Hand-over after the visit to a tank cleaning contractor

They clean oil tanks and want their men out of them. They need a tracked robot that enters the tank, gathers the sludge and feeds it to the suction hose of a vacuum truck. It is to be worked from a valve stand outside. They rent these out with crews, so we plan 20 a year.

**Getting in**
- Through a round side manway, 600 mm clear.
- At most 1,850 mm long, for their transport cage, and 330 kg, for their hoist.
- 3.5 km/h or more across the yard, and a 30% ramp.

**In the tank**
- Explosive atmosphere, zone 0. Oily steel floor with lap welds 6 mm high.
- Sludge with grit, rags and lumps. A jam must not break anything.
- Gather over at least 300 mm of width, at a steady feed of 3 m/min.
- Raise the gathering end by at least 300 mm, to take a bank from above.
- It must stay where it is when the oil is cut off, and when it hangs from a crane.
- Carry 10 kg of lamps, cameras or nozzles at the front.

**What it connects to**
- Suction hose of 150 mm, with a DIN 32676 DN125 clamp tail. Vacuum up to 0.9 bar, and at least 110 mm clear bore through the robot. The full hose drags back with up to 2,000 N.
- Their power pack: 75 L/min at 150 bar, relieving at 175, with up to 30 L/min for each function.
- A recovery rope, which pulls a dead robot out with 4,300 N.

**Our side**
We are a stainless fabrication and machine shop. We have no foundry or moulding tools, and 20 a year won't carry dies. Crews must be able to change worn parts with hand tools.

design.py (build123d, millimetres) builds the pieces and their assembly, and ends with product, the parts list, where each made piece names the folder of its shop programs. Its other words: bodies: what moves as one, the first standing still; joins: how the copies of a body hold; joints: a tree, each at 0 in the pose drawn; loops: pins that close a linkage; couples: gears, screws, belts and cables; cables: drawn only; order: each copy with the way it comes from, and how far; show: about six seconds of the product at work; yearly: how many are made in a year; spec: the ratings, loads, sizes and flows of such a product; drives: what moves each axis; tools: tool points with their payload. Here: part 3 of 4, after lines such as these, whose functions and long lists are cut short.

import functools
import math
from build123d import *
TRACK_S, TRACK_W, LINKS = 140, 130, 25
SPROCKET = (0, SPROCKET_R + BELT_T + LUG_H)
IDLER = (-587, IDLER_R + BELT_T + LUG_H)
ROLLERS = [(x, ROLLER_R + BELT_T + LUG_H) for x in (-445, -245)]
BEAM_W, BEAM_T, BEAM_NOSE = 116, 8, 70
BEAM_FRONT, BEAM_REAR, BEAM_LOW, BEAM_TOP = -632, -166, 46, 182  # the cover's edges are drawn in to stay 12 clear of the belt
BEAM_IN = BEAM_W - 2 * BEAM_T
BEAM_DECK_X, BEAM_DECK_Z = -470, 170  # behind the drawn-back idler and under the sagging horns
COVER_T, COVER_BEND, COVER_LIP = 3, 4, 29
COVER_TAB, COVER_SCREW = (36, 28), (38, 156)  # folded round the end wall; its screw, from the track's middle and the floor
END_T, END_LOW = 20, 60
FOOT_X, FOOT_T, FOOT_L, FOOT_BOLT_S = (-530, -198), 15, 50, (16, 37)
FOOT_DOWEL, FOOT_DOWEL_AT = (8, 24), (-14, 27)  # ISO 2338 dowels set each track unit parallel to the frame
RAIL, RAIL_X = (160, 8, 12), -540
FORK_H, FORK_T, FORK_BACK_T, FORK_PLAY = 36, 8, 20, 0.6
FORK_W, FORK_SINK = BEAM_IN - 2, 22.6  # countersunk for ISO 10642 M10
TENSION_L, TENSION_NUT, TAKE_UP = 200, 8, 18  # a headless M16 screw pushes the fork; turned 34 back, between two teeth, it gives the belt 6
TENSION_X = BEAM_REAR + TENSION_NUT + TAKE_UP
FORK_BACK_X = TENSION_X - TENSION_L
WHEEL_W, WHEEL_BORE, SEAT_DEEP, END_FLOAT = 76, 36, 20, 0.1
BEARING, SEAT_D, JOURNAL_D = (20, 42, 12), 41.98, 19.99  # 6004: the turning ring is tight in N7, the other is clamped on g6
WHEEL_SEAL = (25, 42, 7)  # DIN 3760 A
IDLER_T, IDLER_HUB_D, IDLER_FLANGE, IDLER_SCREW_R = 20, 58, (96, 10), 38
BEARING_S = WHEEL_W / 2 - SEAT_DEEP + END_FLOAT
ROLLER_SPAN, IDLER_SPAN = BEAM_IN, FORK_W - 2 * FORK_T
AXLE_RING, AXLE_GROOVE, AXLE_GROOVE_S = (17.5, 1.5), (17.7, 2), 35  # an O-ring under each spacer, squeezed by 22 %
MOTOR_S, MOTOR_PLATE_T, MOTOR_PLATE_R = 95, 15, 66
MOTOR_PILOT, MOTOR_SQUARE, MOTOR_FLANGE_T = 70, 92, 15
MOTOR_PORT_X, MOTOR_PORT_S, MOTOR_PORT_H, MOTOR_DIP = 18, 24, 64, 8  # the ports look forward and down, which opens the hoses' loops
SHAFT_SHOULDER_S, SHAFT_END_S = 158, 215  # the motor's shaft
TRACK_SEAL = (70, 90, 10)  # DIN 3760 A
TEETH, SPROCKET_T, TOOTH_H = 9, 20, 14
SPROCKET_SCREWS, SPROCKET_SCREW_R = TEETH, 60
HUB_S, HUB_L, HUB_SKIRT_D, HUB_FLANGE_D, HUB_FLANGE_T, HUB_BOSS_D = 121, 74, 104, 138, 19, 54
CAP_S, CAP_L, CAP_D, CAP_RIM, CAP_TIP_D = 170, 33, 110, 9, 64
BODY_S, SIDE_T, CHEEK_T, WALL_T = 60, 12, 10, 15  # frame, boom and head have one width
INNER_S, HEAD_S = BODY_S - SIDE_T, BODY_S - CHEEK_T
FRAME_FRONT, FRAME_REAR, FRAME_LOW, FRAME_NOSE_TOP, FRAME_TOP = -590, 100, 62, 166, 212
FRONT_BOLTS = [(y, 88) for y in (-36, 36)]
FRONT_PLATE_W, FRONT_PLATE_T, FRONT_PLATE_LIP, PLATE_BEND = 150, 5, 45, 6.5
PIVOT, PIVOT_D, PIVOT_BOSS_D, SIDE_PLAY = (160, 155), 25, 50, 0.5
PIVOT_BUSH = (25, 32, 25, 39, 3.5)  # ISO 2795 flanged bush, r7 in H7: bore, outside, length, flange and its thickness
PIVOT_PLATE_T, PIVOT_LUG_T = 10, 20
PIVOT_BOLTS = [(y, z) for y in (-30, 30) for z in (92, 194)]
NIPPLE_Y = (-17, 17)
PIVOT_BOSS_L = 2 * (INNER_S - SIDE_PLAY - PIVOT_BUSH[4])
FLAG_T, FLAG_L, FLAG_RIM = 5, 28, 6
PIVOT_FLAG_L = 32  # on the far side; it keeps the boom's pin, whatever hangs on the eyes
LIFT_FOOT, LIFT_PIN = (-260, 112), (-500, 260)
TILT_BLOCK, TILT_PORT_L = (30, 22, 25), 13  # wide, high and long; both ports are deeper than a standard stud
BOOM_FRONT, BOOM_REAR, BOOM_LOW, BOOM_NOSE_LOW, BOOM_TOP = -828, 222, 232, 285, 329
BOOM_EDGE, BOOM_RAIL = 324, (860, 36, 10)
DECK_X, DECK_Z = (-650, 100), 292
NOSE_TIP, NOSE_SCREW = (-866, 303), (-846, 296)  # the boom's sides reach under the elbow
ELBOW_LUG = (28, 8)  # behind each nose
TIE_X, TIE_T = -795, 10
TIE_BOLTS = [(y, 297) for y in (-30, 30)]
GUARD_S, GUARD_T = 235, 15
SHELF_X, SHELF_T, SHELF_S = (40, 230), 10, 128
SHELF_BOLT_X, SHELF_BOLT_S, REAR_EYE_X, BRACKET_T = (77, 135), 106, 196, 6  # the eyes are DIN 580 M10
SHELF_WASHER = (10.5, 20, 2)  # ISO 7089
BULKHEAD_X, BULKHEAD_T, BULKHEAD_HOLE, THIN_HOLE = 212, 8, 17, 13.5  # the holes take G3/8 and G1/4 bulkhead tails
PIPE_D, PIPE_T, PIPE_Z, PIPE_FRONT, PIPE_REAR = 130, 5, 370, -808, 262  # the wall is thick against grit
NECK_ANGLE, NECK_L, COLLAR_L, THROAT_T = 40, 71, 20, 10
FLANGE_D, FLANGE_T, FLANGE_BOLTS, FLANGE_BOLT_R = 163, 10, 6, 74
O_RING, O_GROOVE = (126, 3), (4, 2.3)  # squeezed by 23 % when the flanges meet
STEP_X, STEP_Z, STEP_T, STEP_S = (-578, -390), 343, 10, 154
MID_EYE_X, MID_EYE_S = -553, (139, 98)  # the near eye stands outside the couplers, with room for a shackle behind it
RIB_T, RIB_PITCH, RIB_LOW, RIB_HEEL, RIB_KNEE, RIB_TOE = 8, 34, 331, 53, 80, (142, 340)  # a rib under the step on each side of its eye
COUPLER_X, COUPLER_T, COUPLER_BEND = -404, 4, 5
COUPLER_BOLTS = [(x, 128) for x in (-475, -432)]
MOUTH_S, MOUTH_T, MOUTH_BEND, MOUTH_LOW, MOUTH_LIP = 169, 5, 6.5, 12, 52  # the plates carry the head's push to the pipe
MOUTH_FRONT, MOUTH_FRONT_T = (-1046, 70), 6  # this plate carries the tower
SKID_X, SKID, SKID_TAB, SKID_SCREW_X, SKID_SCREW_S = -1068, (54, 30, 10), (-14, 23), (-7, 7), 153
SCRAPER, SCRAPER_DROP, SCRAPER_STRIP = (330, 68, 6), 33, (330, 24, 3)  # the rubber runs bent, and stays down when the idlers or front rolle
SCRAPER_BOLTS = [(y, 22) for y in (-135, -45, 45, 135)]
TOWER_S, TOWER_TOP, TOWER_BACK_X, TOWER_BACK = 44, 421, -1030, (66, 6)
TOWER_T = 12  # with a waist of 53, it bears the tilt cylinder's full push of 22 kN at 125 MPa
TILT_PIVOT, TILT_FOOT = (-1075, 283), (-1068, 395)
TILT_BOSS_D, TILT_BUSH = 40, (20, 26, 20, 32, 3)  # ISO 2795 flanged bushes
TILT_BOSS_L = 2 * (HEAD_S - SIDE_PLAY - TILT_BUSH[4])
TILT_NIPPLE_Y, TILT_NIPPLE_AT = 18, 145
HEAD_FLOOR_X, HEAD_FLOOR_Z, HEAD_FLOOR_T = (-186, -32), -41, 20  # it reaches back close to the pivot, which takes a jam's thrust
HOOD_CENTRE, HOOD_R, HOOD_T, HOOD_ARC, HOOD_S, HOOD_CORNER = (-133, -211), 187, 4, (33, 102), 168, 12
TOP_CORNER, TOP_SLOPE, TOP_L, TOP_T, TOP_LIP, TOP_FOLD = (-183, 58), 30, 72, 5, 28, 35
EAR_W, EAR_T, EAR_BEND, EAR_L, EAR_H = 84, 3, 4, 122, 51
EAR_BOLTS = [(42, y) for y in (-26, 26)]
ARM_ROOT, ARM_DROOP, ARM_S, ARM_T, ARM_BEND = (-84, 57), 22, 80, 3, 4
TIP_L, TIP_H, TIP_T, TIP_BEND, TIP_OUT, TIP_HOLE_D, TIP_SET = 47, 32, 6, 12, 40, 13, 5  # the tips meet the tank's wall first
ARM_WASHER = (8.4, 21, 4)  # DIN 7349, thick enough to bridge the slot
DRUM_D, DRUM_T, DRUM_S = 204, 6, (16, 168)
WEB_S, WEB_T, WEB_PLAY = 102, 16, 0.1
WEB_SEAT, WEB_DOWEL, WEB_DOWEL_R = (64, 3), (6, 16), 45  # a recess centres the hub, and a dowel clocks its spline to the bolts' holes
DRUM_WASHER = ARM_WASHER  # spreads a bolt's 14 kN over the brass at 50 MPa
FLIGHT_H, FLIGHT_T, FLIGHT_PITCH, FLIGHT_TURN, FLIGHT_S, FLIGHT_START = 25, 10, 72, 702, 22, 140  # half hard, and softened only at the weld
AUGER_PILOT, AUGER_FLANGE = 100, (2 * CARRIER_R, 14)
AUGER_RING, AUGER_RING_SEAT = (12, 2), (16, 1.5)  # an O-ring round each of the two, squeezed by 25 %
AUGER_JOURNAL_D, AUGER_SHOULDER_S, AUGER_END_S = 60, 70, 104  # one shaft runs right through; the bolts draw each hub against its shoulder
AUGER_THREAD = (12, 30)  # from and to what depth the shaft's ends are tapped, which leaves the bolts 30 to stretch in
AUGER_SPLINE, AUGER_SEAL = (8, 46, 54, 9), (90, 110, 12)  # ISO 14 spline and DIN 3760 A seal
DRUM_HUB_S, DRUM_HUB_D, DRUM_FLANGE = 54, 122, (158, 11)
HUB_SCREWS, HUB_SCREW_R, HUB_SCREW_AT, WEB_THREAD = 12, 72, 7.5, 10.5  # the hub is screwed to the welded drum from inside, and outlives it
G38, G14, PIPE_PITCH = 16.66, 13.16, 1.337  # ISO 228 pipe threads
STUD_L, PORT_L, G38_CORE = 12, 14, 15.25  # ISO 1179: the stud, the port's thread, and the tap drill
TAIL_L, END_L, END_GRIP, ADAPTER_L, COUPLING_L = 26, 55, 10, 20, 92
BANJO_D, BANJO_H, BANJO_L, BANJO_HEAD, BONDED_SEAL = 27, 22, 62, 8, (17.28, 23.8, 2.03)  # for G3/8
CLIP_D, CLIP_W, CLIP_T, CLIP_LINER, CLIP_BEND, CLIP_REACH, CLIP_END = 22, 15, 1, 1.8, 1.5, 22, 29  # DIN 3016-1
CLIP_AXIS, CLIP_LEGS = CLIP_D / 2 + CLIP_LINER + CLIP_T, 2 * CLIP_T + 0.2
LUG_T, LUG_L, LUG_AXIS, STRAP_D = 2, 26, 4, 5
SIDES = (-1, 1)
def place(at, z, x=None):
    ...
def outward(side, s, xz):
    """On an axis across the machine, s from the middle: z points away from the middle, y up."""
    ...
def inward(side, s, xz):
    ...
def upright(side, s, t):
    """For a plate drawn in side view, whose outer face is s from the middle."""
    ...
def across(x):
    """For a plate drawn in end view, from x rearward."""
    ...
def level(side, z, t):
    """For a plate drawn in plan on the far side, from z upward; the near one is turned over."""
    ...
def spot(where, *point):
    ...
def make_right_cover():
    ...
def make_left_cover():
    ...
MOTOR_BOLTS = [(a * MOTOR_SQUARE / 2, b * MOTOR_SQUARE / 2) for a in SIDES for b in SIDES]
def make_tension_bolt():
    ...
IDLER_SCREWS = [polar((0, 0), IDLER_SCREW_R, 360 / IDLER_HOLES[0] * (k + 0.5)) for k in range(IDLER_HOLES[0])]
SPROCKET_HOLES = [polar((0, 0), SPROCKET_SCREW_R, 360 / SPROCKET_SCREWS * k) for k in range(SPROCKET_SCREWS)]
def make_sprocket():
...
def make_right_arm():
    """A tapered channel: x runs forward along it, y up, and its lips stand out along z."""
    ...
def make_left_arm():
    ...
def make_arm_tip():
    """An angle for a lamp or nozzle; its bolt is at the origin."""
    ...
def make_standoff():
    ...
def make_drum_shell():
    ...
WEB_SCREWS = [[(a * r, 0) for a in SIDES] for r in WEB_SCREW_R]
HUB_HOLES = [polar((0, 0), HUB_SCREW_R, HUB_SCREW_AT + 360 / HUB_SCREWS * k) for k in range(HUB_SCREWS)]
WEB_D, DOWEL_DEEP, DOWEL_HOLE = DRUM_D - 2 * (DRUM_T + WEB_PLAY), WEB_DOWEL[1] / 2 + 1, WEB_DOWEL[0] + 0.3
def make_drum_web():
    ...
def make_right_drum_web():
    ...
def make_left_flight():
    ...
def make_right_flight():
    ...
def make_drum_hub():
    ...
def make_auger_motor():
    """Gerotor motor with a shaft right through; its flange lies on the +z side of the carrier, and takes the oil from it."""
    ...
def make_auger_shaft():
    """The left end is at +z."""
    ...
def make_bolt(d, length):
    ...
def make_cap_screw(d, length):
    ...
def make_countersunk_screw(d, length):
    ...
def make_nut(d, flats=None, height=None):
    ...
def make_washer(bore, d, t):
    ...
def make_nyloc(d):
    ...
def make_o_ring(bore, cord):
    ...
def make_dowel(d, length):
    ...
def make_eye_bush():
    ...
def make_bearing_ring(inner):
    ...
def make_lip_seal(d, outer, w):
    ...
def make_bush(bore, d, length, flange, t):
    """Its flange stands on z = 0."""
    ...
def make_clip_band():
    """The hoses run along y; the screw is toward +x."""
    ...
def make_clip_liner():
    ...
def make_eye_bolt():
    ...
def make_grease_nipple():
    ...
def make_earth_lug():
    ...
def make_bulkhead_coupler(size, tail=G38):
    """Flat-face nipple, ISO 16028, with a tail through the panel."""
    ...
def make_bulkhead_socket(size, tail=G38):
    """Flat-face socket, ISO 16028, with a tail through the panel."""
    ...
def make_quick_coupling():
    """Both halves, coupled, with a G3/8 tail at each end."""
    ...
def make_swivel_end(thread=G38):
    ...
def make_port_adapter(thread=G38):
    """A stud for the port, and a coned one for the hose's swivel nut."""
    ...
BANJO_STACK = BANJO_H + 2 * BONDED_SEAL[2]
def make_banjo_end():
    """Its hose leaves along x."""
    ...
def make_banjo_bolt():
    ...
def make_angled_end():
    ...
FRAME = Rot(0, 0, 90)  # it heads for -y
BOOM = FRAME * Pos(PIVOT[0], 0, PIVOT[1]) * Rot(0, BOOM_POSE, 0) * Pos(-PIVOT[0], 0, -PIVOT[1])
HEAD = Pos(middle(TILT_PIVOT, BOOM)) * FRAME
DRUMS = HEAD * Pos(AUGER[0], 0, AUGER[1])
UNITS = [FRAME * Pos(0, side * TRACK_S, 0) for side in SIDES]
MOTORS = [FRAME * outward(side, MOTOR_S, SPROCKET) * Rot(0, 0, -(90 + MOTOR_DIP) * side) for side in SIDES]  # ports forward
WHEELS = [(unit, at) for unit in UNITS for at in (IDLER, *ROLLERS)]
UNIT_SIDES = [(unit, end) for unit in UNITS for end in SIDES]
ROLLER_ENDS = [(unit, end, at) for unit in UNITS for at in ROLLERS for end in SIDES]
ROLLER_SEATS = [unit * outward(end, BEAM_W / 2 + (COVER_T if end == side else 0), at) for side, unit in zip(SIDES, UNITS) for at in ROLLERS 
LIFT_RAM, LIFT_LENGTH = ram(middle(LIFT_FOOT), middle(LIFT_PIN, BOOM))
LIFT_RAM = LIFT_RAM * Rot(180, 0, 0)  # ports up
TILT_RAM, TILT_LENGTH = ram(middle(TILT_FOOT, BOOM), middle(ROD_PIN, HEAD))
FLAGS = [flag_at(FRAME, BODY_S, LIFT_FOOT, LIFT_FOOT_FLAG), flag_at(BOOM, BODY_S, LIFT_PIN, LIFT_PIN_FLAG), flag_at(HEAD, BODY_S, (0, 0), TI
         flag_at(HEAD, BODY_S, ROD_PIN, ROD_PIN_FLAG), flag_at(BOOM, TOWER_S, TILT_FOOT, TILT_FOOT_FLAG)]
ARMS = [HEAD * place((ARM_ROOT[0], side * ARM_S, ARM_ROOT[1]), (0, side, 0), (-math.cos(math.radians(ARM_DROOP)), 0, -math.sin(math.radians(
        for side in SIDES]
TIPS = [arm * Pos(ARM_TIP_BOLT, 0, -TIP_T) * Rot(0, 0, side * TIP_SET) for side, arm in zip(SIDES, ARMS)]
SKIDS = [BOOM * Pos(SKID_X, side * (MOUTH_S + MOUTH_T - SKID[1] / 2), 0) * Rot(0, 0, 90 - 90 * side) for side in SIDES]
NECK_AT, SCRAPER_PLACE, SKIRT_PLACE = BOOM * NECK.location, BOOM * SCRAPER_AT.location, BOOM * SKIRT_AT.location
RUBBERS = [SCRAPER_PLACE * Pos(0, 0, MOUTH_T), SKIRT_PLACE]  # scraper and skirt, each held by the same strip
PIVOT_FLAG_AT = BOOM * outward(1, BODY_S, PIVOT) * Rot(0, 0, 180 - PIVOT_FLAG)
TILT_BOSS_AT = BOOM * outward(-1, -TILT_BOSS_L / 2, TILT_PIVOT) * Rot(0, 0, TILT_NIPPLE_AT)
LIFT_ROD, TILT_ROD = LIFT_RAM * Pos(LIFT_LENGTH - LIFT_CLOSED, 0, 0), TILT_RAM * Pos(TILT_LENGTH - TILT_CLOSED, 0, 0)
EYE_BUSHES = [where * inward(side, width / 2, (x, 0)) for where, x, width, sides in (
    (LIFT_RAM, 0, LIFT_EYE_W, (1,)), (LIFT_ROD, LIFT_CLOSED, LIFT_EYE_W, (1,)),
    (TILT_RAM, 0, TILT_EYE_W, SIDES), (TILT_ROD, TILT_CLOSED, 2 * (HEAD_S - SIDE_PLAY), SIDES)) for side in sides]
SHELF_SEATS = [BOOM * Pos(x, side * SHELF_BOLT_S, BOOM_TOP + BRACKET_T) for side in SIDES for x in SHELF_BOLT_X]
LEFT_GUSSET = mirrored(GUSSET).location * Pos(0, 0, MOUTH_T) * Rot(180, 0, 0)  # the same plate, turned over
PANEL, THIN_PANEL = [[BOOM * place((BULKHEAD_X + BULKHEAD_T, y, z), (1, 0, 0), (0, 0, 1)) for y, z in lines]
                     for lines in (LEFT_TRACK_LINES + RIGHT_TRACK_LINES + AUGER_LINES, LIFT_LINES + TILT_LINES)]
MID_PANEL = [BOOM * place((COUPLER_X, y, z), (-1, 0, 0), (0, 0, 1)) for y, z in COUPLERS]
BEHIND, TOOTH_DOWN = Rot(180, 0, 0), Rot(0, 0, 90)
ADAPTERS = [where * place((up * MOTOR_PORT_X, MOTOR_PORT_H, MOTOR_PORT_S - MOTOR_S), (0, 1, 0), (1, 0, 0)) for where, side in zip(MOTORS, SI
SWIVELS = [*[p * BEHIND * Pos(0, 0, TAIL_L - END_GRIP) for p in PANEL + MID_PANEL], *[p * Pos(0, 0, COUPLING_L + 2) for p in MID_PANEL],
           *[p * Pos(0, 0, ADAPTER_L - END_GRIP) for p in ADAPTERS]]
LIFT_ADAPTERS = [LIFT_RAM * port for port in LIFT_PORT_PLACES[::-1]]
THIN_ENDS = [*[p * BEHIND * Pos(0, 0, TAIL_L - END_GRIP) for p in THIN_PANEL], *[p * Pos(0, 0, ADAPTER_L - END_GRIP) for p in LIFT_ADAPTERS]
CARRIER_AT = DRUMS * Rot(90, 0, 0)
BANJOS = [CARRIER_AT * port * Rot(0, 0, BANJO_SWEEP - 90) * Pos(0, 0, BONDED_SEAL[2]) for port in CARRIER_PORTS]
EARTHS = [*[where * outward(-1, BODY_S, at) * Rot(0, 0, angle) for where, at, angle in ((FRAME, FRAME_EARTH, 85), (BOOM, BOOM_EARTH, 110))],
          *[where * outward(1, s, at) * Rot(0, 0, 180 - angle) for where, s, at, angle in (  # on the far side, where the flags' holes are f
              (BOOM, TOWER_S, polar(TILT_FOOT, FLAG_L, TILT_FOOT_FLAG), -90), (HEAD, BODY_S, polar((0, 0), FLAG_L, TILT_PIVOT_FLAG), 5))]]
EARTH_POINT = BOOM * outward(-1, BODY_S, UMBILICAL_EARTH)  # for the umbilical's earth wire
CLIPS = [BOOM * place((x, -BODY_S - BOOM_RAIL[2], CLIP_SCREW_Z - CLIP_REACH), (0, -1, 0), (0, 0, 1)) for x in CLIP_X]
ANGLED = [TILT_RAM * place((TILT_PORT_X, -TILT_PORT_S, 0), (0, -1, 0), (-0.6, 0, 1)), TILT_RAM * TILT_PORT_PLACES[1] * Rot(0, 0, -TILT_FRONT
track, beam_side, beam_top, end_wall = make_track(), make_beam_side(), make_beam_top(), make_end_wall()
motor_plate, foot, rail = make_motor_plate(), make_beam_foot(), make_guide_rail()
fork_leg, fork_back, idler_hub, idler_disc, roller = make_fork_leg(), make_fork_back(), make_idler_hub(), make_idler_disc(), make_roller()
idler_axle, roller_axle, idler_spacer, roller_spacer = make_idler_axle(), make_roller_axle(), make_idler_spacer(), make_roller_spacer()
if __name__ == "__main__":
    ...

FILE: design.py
    inner_ring, outer_ring, wheel_seal = make_bearing_ring(True), make_bearing_ring(False), make_lip_seal(*WHEEL_SEAL)
    motor, motor_shaft, sprocket, hub, cap = make_track_motor(), make_track_motor_shaft(), make_sprocket(), make_sprocket_hub(), make_hub_cap()
    track_seal, hub_nut, tension_nut = make_lip_seal(*TRACK_SEAL), make_nut(20, 30, 10), make_nut(16, height=TENSION_NUT)
    frame_side, pin_boss, long_pin, flag, pivot_bush, tilt_bush = make_frame_side(), make_pin_boss(), make_long_pin(), make_pin_flag(), make_bush(*PIVOT_BUSH), make_bush(*TILT_BUSH)
    boom_side, boom_rail, boom_shelf, pipe_bracket, pipe_step = make_boom_side(), make_boom_rail(), make_boom_shelf(), make_pipe_bracket(), make_pipe_step()
    step_rib = make_step_rib()
    gusset, skid, tower_plate, tower_boss, cheek, hood = make_mouth_gusset(), make_skid(), make_tower_plate(), make_tower_boss(), make_cheek(), make_hood()
    arm_tip, standoff, shell, drum_hub = make_arm_tip(), make_standoff(), make_drum_shell(), make_drum_hub()
    scraper_strip, elbow_lug, eye_bush, axle_ring = make_scraper_strip(), make_elbow_lug(), make_eye_bush(), make_o_ring(*AXLE_RING)
    tension_screw, foot_dowel, web_dowel, eye_nut = make_tension_bolt(), make_dowel(*FOOT_DOWEL), make_dowel(*WEB_DOWEL), make_nut(10, height=5)
    auger_seal, port_ring, eye, nipple = make_lip_seal(*AUGER_SEAL), make_o_ring(*AUGER_RING), make_eye_bolt(), make_grease_nipple()
    coupling, swivel, adapter, banjo, lock_nut = make_quick_coupling(), make_swivel_end(), make_port_adapter(), make_banjo_end(), make_nut(G38, 22, 4.5)
    thin_end, thin_adapter, thin_nut, angled_end, banjo_bolt = make_swivel_end(G14), make_port_adapter(G14), make_nut(G14, 19, 4.5), make_angled_end(), make_banjo_bolt()
    coupler, coupler_socket = functools.cache(make_bulkhead_coupler), functools.cache(make_bulkhead_socket)
    bolt = functools.cache(make_bolt)
    cap_screw, nyloc, washer = functools.cache(make_cap_screw), functools.cache(make_nyloc), functools.cache(make_washer)
    fork_screw, earth_lug, clip_band, clip_liner = make_countersunk_screw(10, 30), make_earth_lug(), make_clip_band(), make_clip_liner()
    assembly = Compound(children=[
        *[unit * Rot(90, 0, 0) * track for unit in UNITS],  # Track
        *[unit * upright(end, BEAM_W / 2, BEAM_T) * beam_side for unit, end in UNIT_SIDES],  # Beam side
        *[unit * Pos(0, 0, BEAM_DECK_Z - BEAM_T) * beam_top for unit in UNITS],  # Beam top
        UNITS[0] * make_left_cover(),  # Left cover-1
        UNITS[1] * make_right_cover(),  # Right cover-1
        *[unit * place((BEAM_REAR + COVER_T, side * COVER_SCREW[0], COVER_SCREW[1]), (1, 0, 0)) * bolt(8, 16) for side, unit in zip(SIDES, UNITS)],  # Cover screw

        *[unit * Pos(BEAM_REAR - END_T / 2, 0, 0) * Rot(0, 0, 90 - 90 * side) * across(-END_T / 2) * end_wall for side, unit in zip(SIDES, UNITS)],  # End wall
        *[FRAME * upright(side, MOTOR_S + MOTOR_PLATE_T, MOTOR_PLATE_T) * Pos(*SPROCKET) * motor_plate for side in SIDES],  # Motor plate
        *[FRAME * Pos(x, 0, 0) * level(side, FRAME_LOW - FOOT_T, FOOT_T) * foot for side in SIDES for x in FOOT_X],  # Beam foot
        *[unit * Pos(RAIL_X, end * (BEAM_IN - RAIL[1]) / 2, IDLER[1] + up * (FORK_H / 2 + FORK_PLAY + RAIL[2] / 2)) * rail for unit, end in UNIT_SIDES for up in SIDES],  # Guide rail
        *[unit * place((IDLER[0], end * IDLER_SPAN / 2, IDLER[1]), (0, end, 0), (1, 0, 0)) * fork_leg for unit, end in UNIT_SIDES],  # Fork leg
        *[unit * across(FORK_BACK_X - FORK_BACK_T) * Pos(0, IDLER[1]) * fork_back for unit in UNITS],  # Fork back
        *[unit * place((TENSION_X, 0, IDLER[1]), (1, 0, 0), (0, 1, 0)) * tension_screw for unit in UNITS],  # Tension bolt
        *[unit * place((BEAM_REAR, 0, IDLER[1]), (1, 0, 0), (0, 1, 0)) * tension_nut for unit in UNITS],  # Tension nut
        *[unit * outward(-1, 0, IDLER) * idler_hub for unit in UNITS],  # Idler hub
        *[unit * outward(-1, 0, IDLER) * idler_disc for unit in UNITS],  # Idler disc
        *[unit * outward(1, IDLER_T / 2, IDLER) * Pos(*at) * cap_screw(8, 30) for unit in UNITS for at in IDLER_SCREWS],  # Idler screw
        *[unit * outward(-1, 0, IDLER) * idler_axle for unit in UNITS],  # Idler axle
        *[unit * outward(end, BEARING_S + BEARING[2], IDLER) * idler_spacer for unit, end in UNIT_SIDES],  # Idler spacer
        *[unit * outward(end, FORK_W / 2 - 0.1, IDLER) * fork_screw for unit, end in UNIT_SIDES],  # Fork screw
        *[unit * outward(-1, 0, at) * roller for unit in UNITS for at in ROLLERS],  # Roller
        *[unit * outward(-1, 0, at) * roller_axle for unit in UNITS for at in ROLLERS],  # Roller axle
        *[unit * outward(end, BEARING_S + BEARING[2], at) * roller_spacer for unit, end, at in ROLLER_ENDS],  # Roller spacer
        *[where * washer(13, 37, 3) for where in ROLLER_SEATS],  # Roller washer
        *[where * Pos(0, 0, 3) * bolt(12, 30) for where in ROLLER_SEATS],  # Roller bolt
        *[unit * outward(end, BEARING_S, at) * inner_ring for unit, at in WHEELS for end in SIDES],  # Bearing inner ring
        *[unit * outward(end, BEARING_S, at) * outer_ring for unit, at in WHEELS for end in SIDES],  # Bearing outer ring
        *[unit * outward(end, WHEEL_W / 2 - 0.5 - WHEEL_SEAL[2], at) * wheel_seal for unit, at in WHEELS for end in SIDES],  # Wheel seal
        *[unit * outward(end, AXLE_GROOVE_S, at) * axle_ring for unit, at in WHEELS for end in SIDES],  # Axle O-ring
        *[where * motor for where in MOTORS],  # Track motor
        *[FRAME * outward(side, MOTOR_S, SPROCKET) * TOOTH_DOWN * motor_shaft for side in SIDES],  # Track motor shaft
        *[where * Pos(*at, -MOTOR_FLANGE_T) * BEHIND * cap_screw(10, 30) for where in MOTORS for at in MOTOR_BOLTS],  # Motor screw
        *[FRAME * outward(side, HUB_S, SPROCKET) * TOOTH_DOWN * hub for side in SIDES],  # Sprocket hub
        *[FRAME * inward(side, HUB_S + 1 + TRACK_SEAL[2], SPROCKET) * track_seal for side in SIDES],  # Hub seal
        *[FRAME * outward(side, TRACK_S - SPROCKET_T / 2, SPROCKET) * TOOTH_DOWN * sprocket for side in SIDES],  # Sprocket
        *[FRAME * outward(side, TRACK_S - SPROCKET_T / 2, SPROCKET) * TOOTH_DOWN * Pos(*at) * BEHIND * cap_screw(8, 30) for side in SIDES for at in SPROCKET_HOLES],  # Sprocket screw
        *[FRAME * outward(side, CAP_S, SPROCKET) * cap for side in SIDES],  # Hub cap
        *[FRAME * outward(side, CAP_S + CAP_L, SPROCKET) * hub_nut for side in SIDES],  # Hub nut
        *[FRAME * upright(side, BODY_S, SIDE_T) * frame_side for side in SIDES],  # Frame side
        FRAME * Pos(0, 0, FRAME_LOW) * make_frame_floor(),  # Frame floor-1
        FRAME * Pos(0, 0, FRAME_TOP - SIDE_T) * make_frame_deck(),  # Frame deck-1
        FRAME * across(FRAME_FRONT) * make_frame_front_wall(),  # Frame front wall-1
        FRAME * across(FRAME_REAR - WALL_T) * make_frame_rear_wall(),  # Frame rear wall-1
        *[FRAME * Pos(x, y, FRAME_LOW + SIDE_T) * cap_screw(10, 25) for x, y in FOOT_BOLTS],  # Foot screw
        *[FRAME * Pos(x, y, FRAME_LOW + SIDE_T - FOOT_DOWEL[1]) * foot_dowel for x, y in FOOT_DOWELS],  # Foot dowel
        FRAME * make_front_plate(),  # Front plate-1
        *[FRAME * place((FRAME_FRONT - FRONT_PLATE_T, y, z), (-1, 0, 0)) * bolt(10, 16) for y, z in FRONT_BOLTS],  # Front bolt
        FRAME * across(FRAME_REAR) * make_pivot_plate(),  # Pivot plate-1
        FRAME * outward(-1, 0, PIVOT) * make_pivot_lug(),  # Pivot lug-1
        FRAME * outward(-1, -PIVOT_BOSS_L / 2, PIVOT) * make_pivot_boss(),  # Pivot boss-1
        *[FRAME * place((FRAME_REAR + PIVOT_PLATE_T, y, z), (1, 0, 0)) * bolt(12, 25) for y, z in PIVOT_BOLTS],  # Pivot bolt
        *[FRAME * outward(side, PIVOT_BOSS_L / 2, PIVOT) * pivot_bush for side in SIDES],  # Pivot bush
        *[FRAME * place((PIVOT[0] + PIVOT_BOSS_D / 2, y, PIVOT[1]), (1, 0, 0)) * nipple for y in NIPPLE_Y],  # Grease nipple
        TILT_BOSS_AT * place((TILT_BOSS_D / 2, 0, TILT_BOSS_L / 2 - TILT_NIPPLE_Y), (1, 0, 0)) * nipple,  # Grease nipple-3
        FRAME * outward(1, 0, PIVOT) * make_pivot_pin(),  # Pivot pin-1
        PIVOT_FLAG_AT * make_pivot_flag(),  # Pivot flag-1
        *[FRAME * outward(side, s, PIVOT) * washer(10.5, 30, 2.5) for side, s in zip(SIDES, PIVOT_PIN_S)],  # Pivot washer
        *[FRAME * outward(side, s + 2.5, PIVOT) * eye for side, s in zip(SIDES, PIVOT_PIN_S)],  # Eye bolt
        *[where * inward(side, INNER_S, at) * pin_boss for where, at in ((FRAME, LIFT_FOOT), (BOOM, LIFT_PIN)) for side in SIDES],  # Pin boss
        *[where * long_pin for where in FLAGS[:4]],  # Long pin
        FLAGS[4] * make_short_pin(),  # Short pin-1
        *[where * flag for where in FLAGS],  # Pin flag
        *[where * Pos(FLAG_L, 0, FLAG_T) * bolt(6, 12) for where in FLAGS],  # Flag screw
        PIVOT_FLAG_AT * Pos(PIVOT_FLAG_L, 0, FLAG_T) * bolt(6, 12),  # Flag screw-6
        LIFT_RAM * make_lift_barrel(),  # Lift barrel-1
        LIFT_ROD * make_lift_rod(),  # Lift rod-1
        *[BOOM * upright(side, BODY_S, SIDE_T) * boom_side for side in SIDES],  # Boom side
        *[BOOM * Pos(RAIL_MIDDLE[0], side * (BODY_S + BOOM_RAIL[2] / 2), RAIL_MIDDLE[1]) * boom_rail for side in SIDES],  # Boom rail
        *[BOOM * level(side, BOOM_TOP - SHELF_T, SHELF_T) * boom_shelf for side in SIDES],  # Boom shelf
        BOOM * Pos(0, 0, DECK_Z) * make_boom_deck(),  # Boom deck-1
        BOOM * across(TIE_X) * make_front_tie(),  # Front tie-1
        BOOM * across(BULKHEAD_X) * make_rear_tie(),  # Rear tie-1
        BOOM * across(BULKHEAD_X) * make_bulkhead(),  # Bulkhead-1
        BOOM * across(BULKHEAD_X) * make_track_bulkhead(),  # Track bulkhead-1
        BOOM * Pos(0, 0, BOOM_NOSE_LOW - GUARD_T) * make_hose_guard(),  # Hose guard-1
        BOOM * across(PIPE_FRONT) * Pos(0, PIPE_Z) * make_pipe(),  # Pipe-1
        BOOM * across(PIPE_REAR) * Pos(0, PIPE_Z) * make_hose_flange(),  # Hose flange-1
        BOOM * Pos(PIPE_FRONT, 0, PIPE_Z) * make_elbow(),  # Elbow-1
        NECK_AT * make_neck(),  # Neck-1
        NECK_AT * Pos(0, 0, NECK_L) * make_neck_flange(),  # Neck flange-1
        BOOM * across(TIE_X - TIE_T) * make_pipe_lug(),  # Pipe lug-1
        *[BOOM * upright(side, INNER_S, ELBOW_LUG[1]) * elbow_lug for side in SIDES],  # Elbow lug
        *[BOOM * outward(side, BODY_S, NOSE_SCREW) * cap_screw(8, 20) for side in SIDES],  # Nose screw
        *[BOOM * level(side, BOOM_TOP, BRACKET_T) * pipe_bracket for side in SIDES],  # Pipe bracket
        *[BOOM * level(side, STEP_Z, STEP_T) * pipe_step for side in SIDES],  # Pipe step
        *[BOOM * across(MID_EYE_X + end * RIB_PITCH / 2) * Rot(0, 90 - 90 * side, 0) * step_rib for side in SIDES for end in SIDES],  # Step rib
        *[BOOM * place((TIE_X + TIE_T, y, z), (1, 0, 0)) * bolt(8, 20) for y, z in TIE_BOLTS],  # Lug bolt
        *[where * washer(*SHELF_WASHER) for where in SHELF_SEATS],  # Bracket washer
        *[where * Pos(0, 0, SHELF_WASHER[2]) * bolt(10, 35) for where in SHELF_SEATS],  # Bracket bolt
        *[where * BEHIND * Pos(0, 0, BRACKET_T + SHELF_T) * nyloc(10) for where in SHELF_SEATS],  # Bracket nut
        *[BOOM * Pos(REAR_EYE_X, side * SHELF_BOLT_S, BOOM_TOP + BRACKET_T) * Rot(0, 0, 30) * eye for side in SIDES],  # Eye bolt
        *[BOOM * Pos(MID_EYE_X, side * s, STEP_Z + STEP_T) * eye for side, s in zip(SIDES, MID_EYE_S)],  # Eye bolt
        *[BOOM * Pos(MID_EYE_X, side * s, STEP_Z) * BEHIND * eye_nut for side, s in zip(SIDES, MID_EYE_S)],  # Eye nut
        BOOM * make_coupler_bracket(),  # Coupler bracket-1
        *[BOOM * Pos(x, -s, STEP_Z + STEP_T + COUPLER_T) * bolt(8, 30) for x, s in COUPLER_BOLTS],  # Coupler bolt
        *[BOOM * Pos(x, -s, STEP_Z) * BEHIND * nyloc(8) for x, s in COUPLER_BOLTS],  # Coupler nut
        NECK_AT * Pos(0, 0, NECK_L + FLANGE_T - O_GROOVE[1] / 2) * make_o_ring(*O_RING),  # O-ring-1
        NECK_AT * Pos(0, 0, COLLAR_AT - FLANGE_T) * make_mouth_flange(),  # Mouth flange-1
        *[NECK_AT * Pos(x, y, NECK_L) * BEHIND * cap_screw(6, 20) for x, y in FLANGE_HOLES],  # Flange screw
        NECK_AT * Pos(0, 0, COLLAR_AT) * make_collar(),  # Collar-1
        BOOM * MOUTH_TOP.location * make_throat_plate(),  # Throat plate-1
        BOOM * MOUTH_FACE.location * make_mouth_front(),  # Mouth front-1
        SCRAPER_PLACE * make_mouth_back(),  # Mouth back-1
        *[BOOM * where * gusset for where in (LEFT_GUSSET, GUSSET.location)],  # Mouth gusset
        BOOM * make_left_wing(),  # Left wing-1
        BOOM * make_right_wing(),  # Right wing-1
        BOOM * make_left_end_plate(),  # Left end plate-1
        BOOM * make_right_end_plate(),  # Right end plate-1
        *[where * skid for where in SKIDS],  # Skid
        *[where * Pos(x, y, SKID[2] + MOUTH_T) * cap_screw(6, 12) for where in SKIDS for x, y in SKID_HOLES],  # Skid screw
        RUBBERS[0] * make_scraper(),  # Scraper-1
        RUBBERS[1] * make_skirt(),  # Skirt-1
        *[where * Pos(0, 0, SCRAPER[2]) * scraper_strip for where in RUBBERS],  # Scraper strip
        *[RUBBERS[0] * Pos(x, y, SCRAPER[2] + SCRAPER_STRIP[2]) * bolt(6, 25) for x, y in SCRAPER_BOLTS],  # Scraper bolt
        *[SCRAPER_PLACE * Pos(x, y, 0) * BEHIND * nyloc(6) for x, y in SCRAPER_BOLTS],  # Scraper nut
        *[SKIRT_PLACE * Pos(x, y, -MOUTH_FRONT_T) * BEHIND * bolt(6, 25) for x, y in SCRAPER_BOLTS],  # Scraper bolt
        *[SKIRT_PLACE * Pos(x, y, SCRAPER[2] + SCRAPER_STRIP[2]) * nyloc(6) for x, y in SCRAPER_BOLTS],  # Scraper nut
        BOOM * MOUTH_FACE.offset(MOUTH_FRONT_T).location * make_tower_foot(),  # Tower foot-1
        *[BOOM * upright(side, TOWER_S, TOWER_T) * tower_plate for side in SIDES],  # Tower plate
        BOOM * across(TOWER_BACK_X + 2 - TOWER_BACK[1]) * Pos(0, TOWER_TOP - 5 - TOWER_BACK[0] / 2) * make_tower_back(),  # Tower back-1
        *[BOOM * inward(side, TOWER_S - TOWER_T, TILT_FOOT) * tower_boss for side in SIDES],  # Tower boss
        TILT_BOSS_AT * make_tilt_boss(),  # Tilt boss-1
        *[BOOM * outward(side, TILT_BOSS_L / 2, TILT_PIVOT) * tilt_bush for side in SIDES],  # Tilt bush
        TILT_RAM * make_tilt_barrel(),  # Tilt barrel-1
        TILT_ROD * make_tilt_rod(),  # Tilt rod-1
        *[where * eye_bush for where in EYE_BUSHES],  # Eye bush
        *[HEAD * upright(side, BODY_S, CHEEK_T) * cheek for side in SIDES],  # Cheek
        HEAD * make_head_top(),  # Head top-1
        HEAD * Pos(0, 0, HEAD_FLOOR_Z) * make_head_floor(),  # Head floor-1
        CARRIER_AT * make_carrier(),  # Carrier-1
        *[HEAD * outward(side, BODY_S, HOOD_CENTRE) * Rot(0, 0, 90 + side * (90 - sum(HOOD_ARC) / 2)) * hood for side in SIDES],  # Hood
        HEAD * TOP.location * make_ear_bracket(),  # Ear bracket-1
        *[HEAD * TOP.location * Pos(x, y, EAR_T) * bolt(8, 20) for x, y in EAR_BOLTS],  # Ear bolt
        *[HEAD * TOP.location * Pos(x, y, -TOP_T) * BEHIND * nyloc(8) for x, y in EAR_BOLTS],  # Ear nut
        ARMS[0] * make_left_arm(),  # Left arm-1
        ARMS[1] * make_right_arm(),  # Right arm-1
        *[HEAD * outward(side, BODY_S, at) * standoff for side in SIDES for at in ARM_BOLTS],  # Standoff
        *[HEAD * outward(side, ARM_S + ARM_T, at) * washer(*ARM_WASHER) for side in SIDES for at in ARM_BOLTS],  # Arm washer
        *[HEAD * outward(side, ARM_S + ARM_T + ARM_WASHER[2], at) * bolt(8, 35) for side in SIDES for at in ARM_BOLTS],  # Arm bolt
        *[where * arm_tip for where in TIPS],  # Arm tip
        *[where * BEHIND * cap_screw(8, 20) for where in TIPS],  # Tip screw
        *[where * Pos(0, 0, TIP_T + ARM_T) * nyloc(8) for where in TIPS],  # Tip nut
        CARRIER_AT * make_auger_motor(),  # Auger motor-1
        CARRIER_AT * make_auger_shaft(),  # Auger shaft-1
        *[CARRIER_AT * Pos(x, y, AUGER_SEAT_S + AUGER_FLANGE[1]) * cap_screw(10, 30) for x, y in AUGER_BOLTS],  # Auger motor screw
        *[CARRIER_AT * Pos(x, y, AUGER_SEAT_S + AUGER_RING_SEAT[1] / 2) * port_ring for x, y in AUGER_PORTS],  # Port O-ring
        *[DRUMS * outward(side, DRUM_HUB_S, (0, 0)) * drum_hub for side in SIDES],  # Drum hub
        *[DRUMS * inward(side, DRUM_HUB_S + 1 + AUGER_SEAL[2], (0, 0)) * auger_seal for side in SIDES],  # Drum seal
        DRUMS * outward(-1, WEB_S, (0, 0)) * make_drum_web(),  # Drum web-1
        DRUMS * outward(1, WEB_S, (0, 0)) * make_right_drum_web(),  # Right drum web-1
        *[DRUMS * outward(side, WEB_S - DOWEL_DEEP, (0, 0)) * Pos(WEB_DOWEL_R, 0) * web_dowel for side in SIDES],  # Web dowel
        *[DRUMS * outward(side, WEB_S - DRUM_FLANGE[1], (0, 0)) * Pos(*at) * BEHIND * cap_screw(6, 20) for side in SIDES for at in HUB_HOLES],  # Hub screw
        *[DRUMS * outward(side, DRUM_S[0], (0, 0)) * shell for side in SIDES],  # Drum shell
        DRUMS * outward(-1, FLIGHT_S, (0, 0)) * Rot(0, 0, FLIGHT_START) * make_left_flight(),  # Left flight-1
        DRUMS * outward(1, FLIGHT_S, (0, 0)) * Rot(0, 0, 180 - FLIGHT_START) * make_right_flight(),  # Right flight-1
        *[DRUMS * outward(side, WEB_S + WEB_T, at) * washer(*DRUM_WASHER) for side, screws in zip(SIDES, WEB_SCREWS) for at in screws],  # Drum washer
        *[DRUMS * outward(side, WEB_S + WEB_T + DRUM_WASHER[2], at) * bolt(8, 45) for side, screws in zip(SIDES, WEB_SCREWS) for at in screws],  # Drum bolt
        *[PANEL[k] * coupler(10) for k in (0, 2)],  # Bulkhead coupler
        *[PANEL[k] * coupler_socket(10) for k in (1, 3)],  # Track socket
        *[THIN_PANEL[k] * coupler(6, G14) for k in (0, 2)],  # Cylinder nipple
        *[THIN_PANEL[k] * coupler_socket(6, G14) for k in (1, 3)],  # Cylinder socket
        PANEL[4] * coupler(12),  # Auger nipple-1
        PANEL[5] * coupler_socket(12),  # Auger socket-1
        *[where * coupling for where in MID_PANEL],  # Quick coupling
        *[where * BEHIND * Pos(0, 0, t) * lock_nut for panel, t in ((PANEL, BULKHEAD_T), (MID_PANEL, COUPLER_T)) for where in panel],  # Lock nut
        *[where * swivel for where in SWIVELS],  # Swivel hose end
        *[where * adapter for where in ADAPTERS],  # Port adapter
        *[where * BEHIND * Pos(0, 0, BULKHEAD_T) * thin_nut for where in THIN_PANEL],  # Small lock nut
        *[where * thin_end for where in THIN_ENDS],  # Small hose end
        *[where * thin_adapter for where in LIFT_ADAPTERS],  # Small adapter
        *[where * banjo for where in BANJOS],  # Banjo hose end
        *[where * Pos(0, 0, z) * washer(*BONDED_SEAL) for z in (-BONDED_SEAL[2], BANJO_H) for where in BANJOS],  # Bonded seal
        *[where * Pos(0, 0, BANJO_H + BONDED_SEAL[2]) * banjo_bolt for where in BANJOS],  # Banjo bolt
        *[where * angled_end for where in ANGLED],  # Angled hose end
        *[where * earth_lug for where in EARTHS],  # Earth lug
        *[where * Pos(0, 0, LUG_T) * bolt(6, 10) for where in EARTHS],  # Earth screw
        EARTH_POINT * washer(6.4, 12, 1.6),  # Earth washer-1
        EARTH_POINT * Pos(0, 0, 1.6) * bolt(6, 10),  # Earth screw-5
        *[where * clip_band for where in CLIPS],  # Clip band
        *[where * clip_liner for where in CLIPS],  # Clip liner
        *[where * Pos(CLIP_REACH, 0, CLIP_LEGS) * cap_screw(6, 10) for where in CLIPS],  # Clip screw
    ])


# ---------------------------------------------------------------- the product
STEEL, BRASS = "stainless steel 304", "brass C260"


def made(name, material=STEEL, finish="stainless steel"):
    return {name: {"folder": name.lower().replace(" ", "_"), "material": material, "finish": finish}}


def unit_of(what, grams, finish="zinc steel", material="steel", threads=()):
    return {"bought": what, "material": material, "finish": finish, "grams": grams, **({"threads": list(threads)} if threads else {})}


def thread(male, d, pitch, start, end):
    return {"male": male, "d": d, "pitch": pitch, "from": list(start), "to": list(end)}


def port_thread(d, where, depth=PORT_L):
    return thread(False, d, PIPE_PITCH, spot(where, 0, 0, 0), spot(where, 0, 0, -depth))


def c(name, *numbers):
    """Copies of a piece; with no number, its only one."""
    return [f"{name}-{n}" for n in numbers or (1,)]

def every(name, count, first=1):
    return c(name, *range(first, first + count))


def nth(name, k, each=1):
    """The copies that belong to the k-th side or wheel."""
    return every(name, each, k * each + 1)


def joined(how, first, *others):
    return [[a, b, how] for a in first for group in others for b in group]


def put(copies, direction=None, travel=60):
    return {"put": copies, **({"from": [round(v, 5) for v in direction], "travel": travel} if direction is not None else {})}


def route(copies, *moves):
    return {"put": copies, "path": [[round(v, 3) for v in move] for move in moves]}


def group(name, *steps):
    return {"group": name, "steps": list(steps)}


def both(name, first, direction, travel=60):
    """A pair of copies that come from opposite sides, the first from -direction."""
    return [put(c(name, first), -direction, travel), put(c(name, first + 1), direction, travel)]


STAINLESS = [
    "Beam side", "Beam top", "Left cover", "Right cover", "End wall", "Motor plate", "Beam foot", "Guide rail", "Fork leg", "Fork back", "Tension bolt",
    "Idler hub", "Idler disc", "Idler axle", "Roller", "Roller axle", "Hub cap",
    "Frame side", "Frame floor", "Frame deck", "Frame front wall", "Frame rear wall", "Front plate", "Pivot plate", "Pivot lug", "Pivot boss",
    "Pivot pin", "Pin boss", "Long pin", "Short pin", "Pin flag", "Pivot flag",
    "Boom side", "Boom rail", "Boom shelf", "Boom deck", "Front tie", "Rear tie", "Bulkhead", "Track bulkhead", "Hose guard",
    "Hose flange", "Neck flange", "Pipe lug", "Elbow lug", "Pipe bracket", "Pipe step", "Step rib", "Coupler bracket",
    "Mouth flange", "Collar", "Throat plate", "Mouth front", "Mouth back", "Mouth gusset", "Left wing", "Right wing", "Left end plate", "Right end plate",
    "Scraper strip", "Tower foot", "Tower plate", "Tower back", "Tower boss", "Tilt boss",
    "Cheek", "Head top", "Head floor", "Carrier", "Hood", "Ear bracket", "Left arm", "Right arm", "Standoff", "Arm tip", "Drum hub"]
# Screws are A4-80. In tapped holes they go in with medium threadlocker, which also keeps them from galling; the tension bolts are greased and have lock nuts.
SCREWS = {
    "Tension nut": "ISO4035 M16", "Fork screw": "ISO10642 M10x30", "Idler screw": "ISO4762 M8x30",
    "Roller bolt": "ISO4017 M12x30", "Motor screw": "ISO4762 M10x30", "Sprocket screw": "ISO4762 M8x30", "Foot screw": "ISO4762 M10x25",
    "Front bolt": "ISO4017 M10x16", "Pivot bolt": "ISO4017 M12x25", "Flag screw": "ISO4017 M6x12", "Lug bolt": "ISO4017 M8x20",
    "Bracket bolt": "ISO4017 M10x35", "Coupler bolt": "ISO4017 M8x30", "Flange screw": "ISO4762 M6x20",
    "Scraper bolt": "ISO4017 M6x25", "Scraper nut": "ISO7040 M6", "Ear bolt": "ISO4017 M8x20", "Ear nut": "ISO7040 M8",
    "Arm bolt": "ISO4017 M8x35", "Tip screw": "ISO4762 M8x20", "Tip nut": "ISO7040 M8", "Auger motor screw": "ISO4762 M10x30",
    "Drum bolt": "ISO4017 M8x45", "Hub screw": "ISO4762 M6x20", "Earth screw": "ISO4017 M6x10", "Earth washer": "ISO7089 M6", "Clip screw": "ISO4762 M6x10",
    "Cover screw": "ISO4017 M8x16", "Bracket washer": "ISO7089 M10", "Bracket nut": "ISO7040 M10", "Coupler nut": "ISO7040 M8",
    "Nose screw": "ISO4762 M8x20", "Eye nut": "ISO4035 M10", "Foot dowel": "ISO2338 {}x{}".format(*FOOT_DOWEL), "Web dowel": "ISO2338 {}x{}".format(*WEB_DOWEL)}
TRACK_MOTOR = ("geared hydraulic wheel motor, orbital 50 cm3 with planetary stage 5.25:1, brake valve with cross-port reliefs at 140 bar, "
               "splined shaft 6 x 26 x 32 with M20 x 1.5, drain check valves, hardened seal sleeve on its nose")
AUGER_MOTOR = ("through-shaft low-speed gerotor hydraulic motor 160 cm3, 175 bar, case 100 x 136, manifold flange, splines 8 x 46 x 54, "
               "taper roller bearings for 20 kN radial, 10 kN thrust and 1200 N m of tilt, drain check valves, shaft seals for 50 bar in the case, "
               "hardened seal sleeves on both ends")
LIFT_CYLINDER = ("hydraulic cylinder 40/25 x 100, eye ends for 20 mm pins, with double load-holding valve (piston's and rod's side, each pilot-opened "
                 "and relieving at 250 bar), and a 0.6 restrictor with strainer between it and each side, 315 bar")
TILT_CYLINDER = ("short hydraulic cylinder 40/25 x 60, cross tubes for 20 mm pins, with double load-holding valve (each half pilot-opened, relieving at 100 bar "
                 "on the piston's side and 250 on the rod's), and a 0.5 restrictor with strainer between it and each side, 315 bar")
WHEEL_BEARING = "sealed ball bearing 6004-2RS, 20 x 42 x 12, stainless 440C, greased for life"
COUPLER = "flat-face quick coupler {} ISO 16028 size {}, bulkhead {}, {} bar"
CLIP = "rubber-lined pipe clip DIN 3016-1, 22 x 15, stainless A4, for M6"
DRUM_FINISH = "#7d4f3c brass"
TAIL, THIN_TAIL = [thread(True, d, PIPE_PITCH, (0, 0, 0), (0, 0, -TAIL_L)) for d in (G38, G14)]
STUD, THIN_STUD = [thread(True, d, PIPE_PITCH, (0, 0, 0), (0, 0, -STUD_L)) for d in (G38, G14)]
pieces = {
    **{name: entry for piece in STAINLESS for name, entry in made(piece).items()},
    **made("Pipe", finish="polished stainless steel"), **made("Neck", finish="polished stainless steel"),
    **made("Sprocket", finish="blackened steel"), **made("Sprocket hub", finish="blackened steel"),
    **made("Drum shell", BRASS, DRUM_FINISH), **made("Drum web", BRASS, DRUM_FINISH), **made("Left flight", BRASS, DRUM_FINISH),
    **made("Right flight", BRASS, DRUM_FINISH), **made("Right drum web", BRASS, DRUM_FINISH),
    **made("Idler spacer", "stainless steel 420"), **made("Roller spacer", "stainless steel 420"),
    **made("Skid", BRASS, "brass"), **made("Scraper", "rubber NBR", "black rubber"), **made("Skirt", "rubber NBR", "black rubber"),  # an antistatic compound, under 1 gigaohm, earthed by its strip
    **{name: {"bought": size, "material": "stainless steel A4", "finish": "stainless steel"} for name, size in SCREWS.items()},
    "Skid screw": {"bought": "ISO4762 M6x12", "material": "brass", "finish": "brass"},  # a skid that wears through strikes no sparks
    "Track": unit_of("rubber track belt 130 x 72 x 25, antistatic, steel cords and drive bars", 9500, "#332c33 rubber", "rubber NBR"),
    "Bearing inner ring": unit_of(WHEEL_BEARING, 22, "stainless steel", "stainless steel"),
    "Bearing outer ring": unit_of(WHEEL_BEARING, 47, "stainless steel", "stainless steel"),
    "Wheel seal": unit_of("rotary shaft seal 25 x 42 x 7, type A, fkm, stainless spring", 12, "black rubber", "rubber FKM"),
    "Hub seal": unit_of("rotary shaft seal 70 x 90 x 10, type A, fkm, stainless spring", 52, "black rubber", "rubber FKM"),
    "Drum seal": unit_of("rotary shaft seal 90 x 110 x 12, type A, fkm, stainless spring", 78, "black rubber", "rubber FKM"),
    "Roller washer": unit_of("large washer ISO7093 M12, 37 x 3, stainless A4", 22, "stainless steel", "stainless steel"),
    "Pivot washer": unit_of("large washer ISO7093 M10, 30 x 2.5, stainless A4", 12, "stainless steel", "stainless steel"),
    "Hub nut": unit_of("self-locking thin lock nut M20 x 1.5, all metal, stainless A4", 36, "stainless steel", "stainless steel",
                       [thread(False, 20, 1.5, (0, 0, 0), (0, 0, 10))]),
    "Arm washer": unit_of("thick washer DIN7349 M8, 21 x 4, stainless A4", 9, "stainless steel", "stainless steel"),
    "Drum washer": unit_of("thick washer DIN7349 M8, 21 x 4, stainless A4", 9, "stainless steel", "stainless steel"),
    "Port O-ring": {"bought": "ORING {}x{}".format(*AUGER_RING), "material": "rubber FKM", "finish": "black rubber"},
    "O-ring": {"bought": "ORING {}x{}".format(*O_RING), "material": "rubber FKM", "finish": "black rubber"},
    "Axle O-ring": {"bought": "ORING {}x{}".format(*AXLE_RING), "material": "rubber FKM", "finish": "black rubber"},
    "Eye bush": unit_of("wrapped composite bush 20 x 23 x 25, bronze backed, PTFE lined", 20, "bronze", "bronze"),
    "Pivot bush": unit_of("flanged sintered bush 25 x 32 x 25, flange 39 x 3.5", 61, "bronze", "sintered bronze"),
    "Tilt bush": unit_of("flanged sintered bush 20 x 26 x 20, flange 32 x 3", 34, "bronze", "sintered bronze"),
    "Clip band": unit_of(CLIP, 14, "stainless steel", "stainless steel"),
    "Clip liner": unit_of(CLIP, 3, "black rubber", "rubber NBR"),
    "Grease nipple": unit_of("stainless cone grease nipple, M6 x 1, 7 across flats", 3, threads=[thread(True, 6, 1, (0, 0, -5.5), (0, 0, 0))]),
    "Eye bolt": unit_of("eye bolt DIN580 M10, 230 kg, stainless A2", 93, "stainless steel", "stainless steel", [thread(True, 10, 1.5, (0, 0, -17), (0, 0, 0))]),
    "Elbow": unit_of("butt-weld elbow 30 deg, 130 x 5, stainless 304L", 1220, "polished stainless steel", STEEL),
    "Track motor": unit_of(TRACK_MOTOR, 7200, "dark grey paint", "cast iron",
                           [thread(False, G38, PIPE_PITCH, (a * MOTOR_PORT_X, MOTOR_PORT_H, MOTOR_PORT_S - MOTOR_S),
                                   (a * MOTOR_PORT_X, MOTOR_PORT_H - PORT_L, MOTOR_PORT_S - MOTOR_S)) for a in SIDES]),
    "Track motor shaft": unit_of(TRACK_MOTOR, 1280, "bright steel", threads=[thread(True, 20, 1.5, (0, 0, SHAFT_END_S - MOTOR_S), (0, 0, HUB_S + HUB_L - MOTOR_S))]),
    "Auger motor": unit_of(AUGER_MOTOR, 5500, "dark grey paint", "cast iron"),
    "Auger shaft": unit_of(AUGER_MOTOR, 4100, "bright steel",
                           threads=[thread(False, 8, 1.25, *[(x, y, a * (depth - AUGER_END_S)) for depth in AUGER_THREAD])
                                    for a, screws in zip(SIDES, WEB_SCREWS) for x, y in screws]),
    "Lift barrel": unit_of(LIFT_CYLINDER, 2700, "dark grey paint", threads=[port_thread(G14, where) for where in LIFT_PORT_PLACES]),
    "Lift rod": unit_of(LIFT_CYLINDER, 1279, "chrome", "steel, hard chromed"),
    "Tilt barrel": unit_of(TILT_CYLINDER, 2050, "dark grey paint", threads=[port_thread(G14, where, TILT_PORT_L) for where in TILT_PORT_PLACES]),
    "Tilt rod": unit_of(TILT_CYLINDER, 1200, "dark grey paint", "steel, hard chromed"),
    "Earth lug": unit_of("crimped tubular cable lug 10 mm2 for M6, tinned copper", 8, "tin", "copper"),
    "Bulkhead coupler": unit_of(COUPLER.format("nipple", 10, "G3/8", 250), 170, threads=[TAIL]),
    "Track socket": unit_of(COUPLER.format("socket", 10, "G3/8", 250), 270, threads=[TAIL]),
    "Cylinder nipple": unit_of(COUPLER.format("nipple", 6.3, "G1/4", 315), 110, threads=[THIN_TAIL]),
    "Cylinder socket": unit_of(COUPLER.format("socket", 6.3, "G1/4", 315), 180, threads=[THIN_TAIL]),
    "Auger nipple": unit_of(COUPLER.format("nipple", 12.5, "G3/8", 250), 270, threads=[TAIL]),
    "Auger socket": unit_of(COUPLER.format("socket", 12.5, "G3/8", 250), 400, threads=[TAIL]),
    "Quick coupling": unit_of("flat-face quick coupling ISO 16028 size 10, both halves, bulkhead G3/8, 250 bar", 390,
                              threads=[TAIL, thread(True, G38, PIPE_PITCH, (0, 0, COUPLING_L), (0, 0, COUPLING_L + END_GRIP + 2))]),
    "Lock nut": unit_of("hex lock nut G3/8, 22 across flats, 4.5 high", 8, threads=[thread(False, G38, PIPE_PITCH, (0, 0, 0), (0, 0, 4.5))]),
    "Swivel hose end": unit_of("crimped hydraulic hose end for 3/8 hose, G3/8 swivel nut, 330 bar", 113, threads=[thread(False, G38, PIPE_PITCH, (0, 0, 0), (0, 0, END_GRIP))]),
    "Port adapter": unit_of("straight hydraulic adapter G3/8 x G3/8, with its sealing ring, 330 bar", 50,
                            threads=[STUD, thread(True, G38, PIPE_PITCH, (0, 0, 8), (0, 0, ADAPTER_L))]),
    "Small lock nut": unit_of("hex lock nut G1/4, 19 across flats, 4.5 high", 6, threads=[thread(False, G14, PIPE_PITCH, (0, 0, 0), (0, 0, 4.5))]),
    "Small hose end": unit_of("crimped hydraulic hose end for 3/16 hose, G1/4 swivel nut, 400 bar", 58,
                              threads=[thread(False, G14, PIPE_PITCH, (0, 0, 0), (0, 0, END_GRIP))]),
    "Small adapter": unit_of("straight hydraulic adapter G1/4 x G1/4, with its sealing ring, 400 bar", 38,
                             threads=[THIN_STUD, thread(True, G14, PIPE_PITCH, (0, 0, 8), (0, 0, ADAPTER_L))]),
    "Banjo hose end": unit_of("crimped hydraulic hose end for 3/8 hose, G3/8 banjo, 330 bar", 130),
    "Banjo bolt": unit_of("hollow banjo bolt G3/8 x 38, 330 bar", 70, threads=[thread(True, G38, PIPE_PITCH, (0, 0, 2 - BANJO_STACK), (0, 0, -BANJO_STACK - STUD_L))]),
    "Bonded seal": unit_of("bonded seal G 3/8, 17.28 x 23.8 x 2.03, nitrile, 400 bar", 2.4),
    "Angled hose end": unit_of("crimped hydraulic hose end for 3/16 hose, 60 deg, with G1/4 adapter and its sealing ring, 400 bar", 90, threads=[THIN_STUD]),
}

# ---- what moves as one
HANDS = ("left", "right")
WHEEL_NAMES = [f"{hand} {wheel}" for hand in HANDS for wheel in ("idler", "front roller", "rear roller")]
WHEEL_CORES = [c("Idler hub", k + 1) if n == 0 else c("Roller", 2 * k + n) for k in (0, 1) for n in range(3)]
WHEEL_RIMS = [c("Idler disc", k + 1) if n == 0 else c("Roller", 2 * k + n) for k in (0, 1) for n in range(3)]
WHEEL_AXLES = [c("Idler axle", k + 1) if n == 0 else c("Roller axle", 2 * k + n) for k in (0, 1) for n in range(3)]
WHEEL_SPACERS = [("Idler spacer", 2 * k + 1) if n == 0 else ("Roller spacer", 4 * k + 2 * n - 1) for k in (0, 1) for n in range(3)]
FLIGHTS = (c("Left flight"), c("Right flight"))
WEBS = (c("Drum web"), c("Right drum web"))
WINGS, END_PLATES = (c("Left wing"), c("Right wing")), (c("Left end plate"), c("Right end plate"))
ON_PANELS = {"Bulkhead coupler": 2, "Track socket": 2, "Cylinder nipple": 2, "Cylinder socket": 2, "Auger nipple": 1, "Auger socket": 1}
ON_BOOM = {
    "Boom side": 2, "Boom rail": 2, "Boom shelf": 2, "Boom deck": 1, "Front tie": 1, "Rear tie": 1, "Bulkhead": 1, "Hose guard": 1, "Pivot pin": 1, "Pivot washer": 2,
    "Pipe": 1, "Hose flange": 1, "Elbow": 1, "Neck": 1, "Neck flange": 1, "Pipe lug": 1, "Pipe bracket": 2, "Pipe step": 2, "Step rib": 4, "Lug bolt": 2,
    "Bracket bolt": 4, "Eye bolt": 6, "Coupler bracket": 1, "Coupler bolt": 2, "O-ring": 1, "Mouth flange": 1, "Flange screw": 6, "Collar": 1, "Throat plate": 1, "Mouth front": 1,
    "Mouth back": 1, "Mouth gusset": 2, "Left wing": 1, "Right wing": 1, "Left end plate": 1, "Right end plate": 1, "Skid": 2, "Skid screw": 4, "Scraper": 1, "Skirt": 1,
    "Scraper strip": 2, "Scraper bolt": 8, "Scraper nut": 8, "Tower foot": 1, "Tower plate": 2, "Tower back": 1, "Tower boss": 2, "Tilt boss": 1, "Tilt bush": 2,
    "Short pin": 1, **ON_PANELS, "Quick coupling": 2, "Lock nut": 8, "Swivel hose end": 10, "Small lock nut": 4, "Small hose end": 4,
    "Earth washer": 1, "Clip band": 2, "Clip liner": 2,
    "Clip screw": 2, "Track bulkhead": 1, "Pivot flag": 1, "Bracket washer": 4, "Bracket nut": 4, "Coupler nut": 2, "Eye nut": 2, "Elbow lug": 2, "Nose screw": 2}
ON_HEAD = {
    "Cheek": 2, "Head top": 1, "Head floor": 1, "Carrier": 1, "Hood": 2, "Ear bracket": 1, "Ear bolt": 2, "Ear nut": 2, "Left arm": 1, "Right arm": 1, "Standoff": 4,
    "Arm washer": 4, "Arm bolt": 4, "Arm tip": 2, "Tip screw": 2, "Tip nut": 2, "Auger motor": 1, "Auger motor screw": len(AUGER_BOLTS), "Port O-ring": 2,
    "Banjo hose end": 2, "Banjo bolt": 2, "Bonded seal": 4}
ON_AUGER = {"Auger shaft": 1, "Drum hub": 2, "Drum seal": 2, "Drum web": 1, "Right drum web": 1, "Web dowel": 2, "Drum shell": 2, "Left flight": 1, "Right flight": 1,
            "Hub screw": 2 * HUB_SCREWS, "Drum washer": 4, "Drum bolt": 4}
ON_SPROCKET = {"Track motor shaft": 1, "Sprocket hub": 1, "Hub seal": 1, "Sprocket": 1, "Sprocket screw": SPROCKET_SCREWS, "Hub cap": 1, "Hub nut": 1}
WHEEL_SCREWS = [nth("Idler screw", k, len(IDLER_SCREWS)) if n == 0 else [] for k in (0, 1) for n in range(3)]


def all_of(counts, k=0):
    return [copy for name, count in counts.items() for copy in nth(name, k, count)]


bodies = {
    "frame": c("Frame floor"),
    "boom": all_of(ON_BOOM) + c("Pin boss", 3, 4) + c("Long pin", 2) + c("Pin flag", 2, 5) + c("Flag screw", 2, 5, 6)
            + c("Earth lug", 2, 3) + c("Earth screw", 2, 3, 5) + c("Grease nipple", 3),
    "head": all_of(ON_HEAD) + c("Long pin", 3, 4) + c("Pin flag", 3, 4) + c("Flag screw", 3, 4) + c("Earth lug", 4) + c("Earth screw", 4),
    "auger": all_of(ON_AUGER),
    "lift barrel": c("Lift barrel") + c("Small adapter", 1, 2) + c("Small hose end", 5, 6) + c("Eye bush", 1),
    "lift rod": c("Lift rod") + c("Eye bush", 2),
    "tilt barrel": c("Tilt barrel") + c("Angled hose end", 1, 2) + c("Eye bush", 3, 4),
    "tilt rod": c("Tilt rod") + c("Eye bush", 5, 6),
    **{f"{hand} sprocket": all_of(ON_SPROCKET, k) for k, hand in enumerate(HANDS)},
    **{name: sorted({*WHEEL_CORES[w], *WHEEL_RIMS[w]}) + WHEEL_SCREWS[w] + nth("Bearing outer ring", w, 2) + nth("Wheel seal", w, 2)
       for w, name in enumerate(WHEEL_NAMES)},
}

# ---- Welds are TIG. The drums are welded bare, with silicon bronze wire, in short runs against a copper chill; a comb holds the flight at its pitch.
# A worn flight is turned off the shell, and a new one is welded on.
joins = [
    *[j for k in (0, 1) for j in (
        *joined("weld", nth("Beam side", k, 2), nth("Beam top", k), nth("End wall", k)),
        *joined("weld", c("Beam side", 2 + k), nth("Beam foot", k, 2)),
        *joined("weld", nth("End wall", k), nth("Motor plate", k)),
        *joined("weld", nth("Fork back", k), nth("Fork leg", k, 2)),
        *joined("press", nth("Sprocket hub", k), nth("Hub seal", k)),
        *joined("weld", nth("Frame side", k), c("Frame floor"), c("Frame deck"), c("Frame front wall"), c("Frame rear wall"), nth("Pin boss", k)),
        *joined("weld", nth("Boom side", k), nth("Boom rail", k), nth("Boom shelf", k), c("Boom deck"), c("Front tie"), c("Rear tie"), c("Hose guard"),
                nth("Pin boss", k + 2)),
        *joined("weld", c("Pipe"), nth("Pipe bracket", k), nth("Pipe step", k), nth("Step rib", k, 2)),
        *joined("weld", nth("Pipe step", k), nth("Step rib", k, 2)),
        *joined("weld", WINGS[k], c("Throat plate"), c("Mouth front"), nth("Mouth gusset", k), END_PLATES[k]),
        *joined("weld", c("Mouth back"), nth("Mouth gusset", k), END_PLATES[k]),
        *joined("weld", c("Throat plate"), nth("Mouth gusset", k)),
        *joined("weld", nth("Tower plate", k), c("Tower foot"), c("Tower back"), c("Tilt boss"), nth("Tower boss", k)),
        *joined("weld", nth("Cheek", k), c("Head top"), c("Head floor"), nth("Hood", k)),
        *joined("weld", nth("Drum shell", k), WEBS[k], FLIGHTS[k]),
        *joined("press", nth("Drum hub", k), nth("Web dowel", k)),
        *joined("press", nth("Drum hub", k), nth("Drum seal", k)))],
    *[j for n in range(4) for j in joined("weld", nth("Beam side", n), nth("Guide rail", n, 2))],
    *[j for w in range(len(WHEELS)) for j in joined("press", WHEEL_CORES[w], nth("Bearing outer ring", w, 2), nth("Wheel seal", w, 2))],
    *joined("weld", c("Pivot lug"), c("Pivot plate"), c("Pivot boss")),
    *joined("press", c("Pivot boss"), c("Pivot bush", 1, 2)),
    *joined("press", c("Tilt boss"), c("Tilt bush", 1, 2)),
    *[[pin_copy, f"Pin flag-{k + 1}", "weld"] for k, pin_copy in enumerate(every("Long pin", 4) + c("Short pin"))],
    *joined("weld", c("Pivot pin"), c("Pivot flag")),
    *[j for n in range(4) for j in joined("press", nth("Beam foot", n), nth("Foot dowel", n))],
    *[j for part, bushes in (("Lift barrel", (1,)), ("Lift rod", (2,)), ("Tilt barrel", (3, 4)), ("Tilt rod", (5, 6)))
      for j in joined("press", c(part), c("Eye bush", *bushes))],
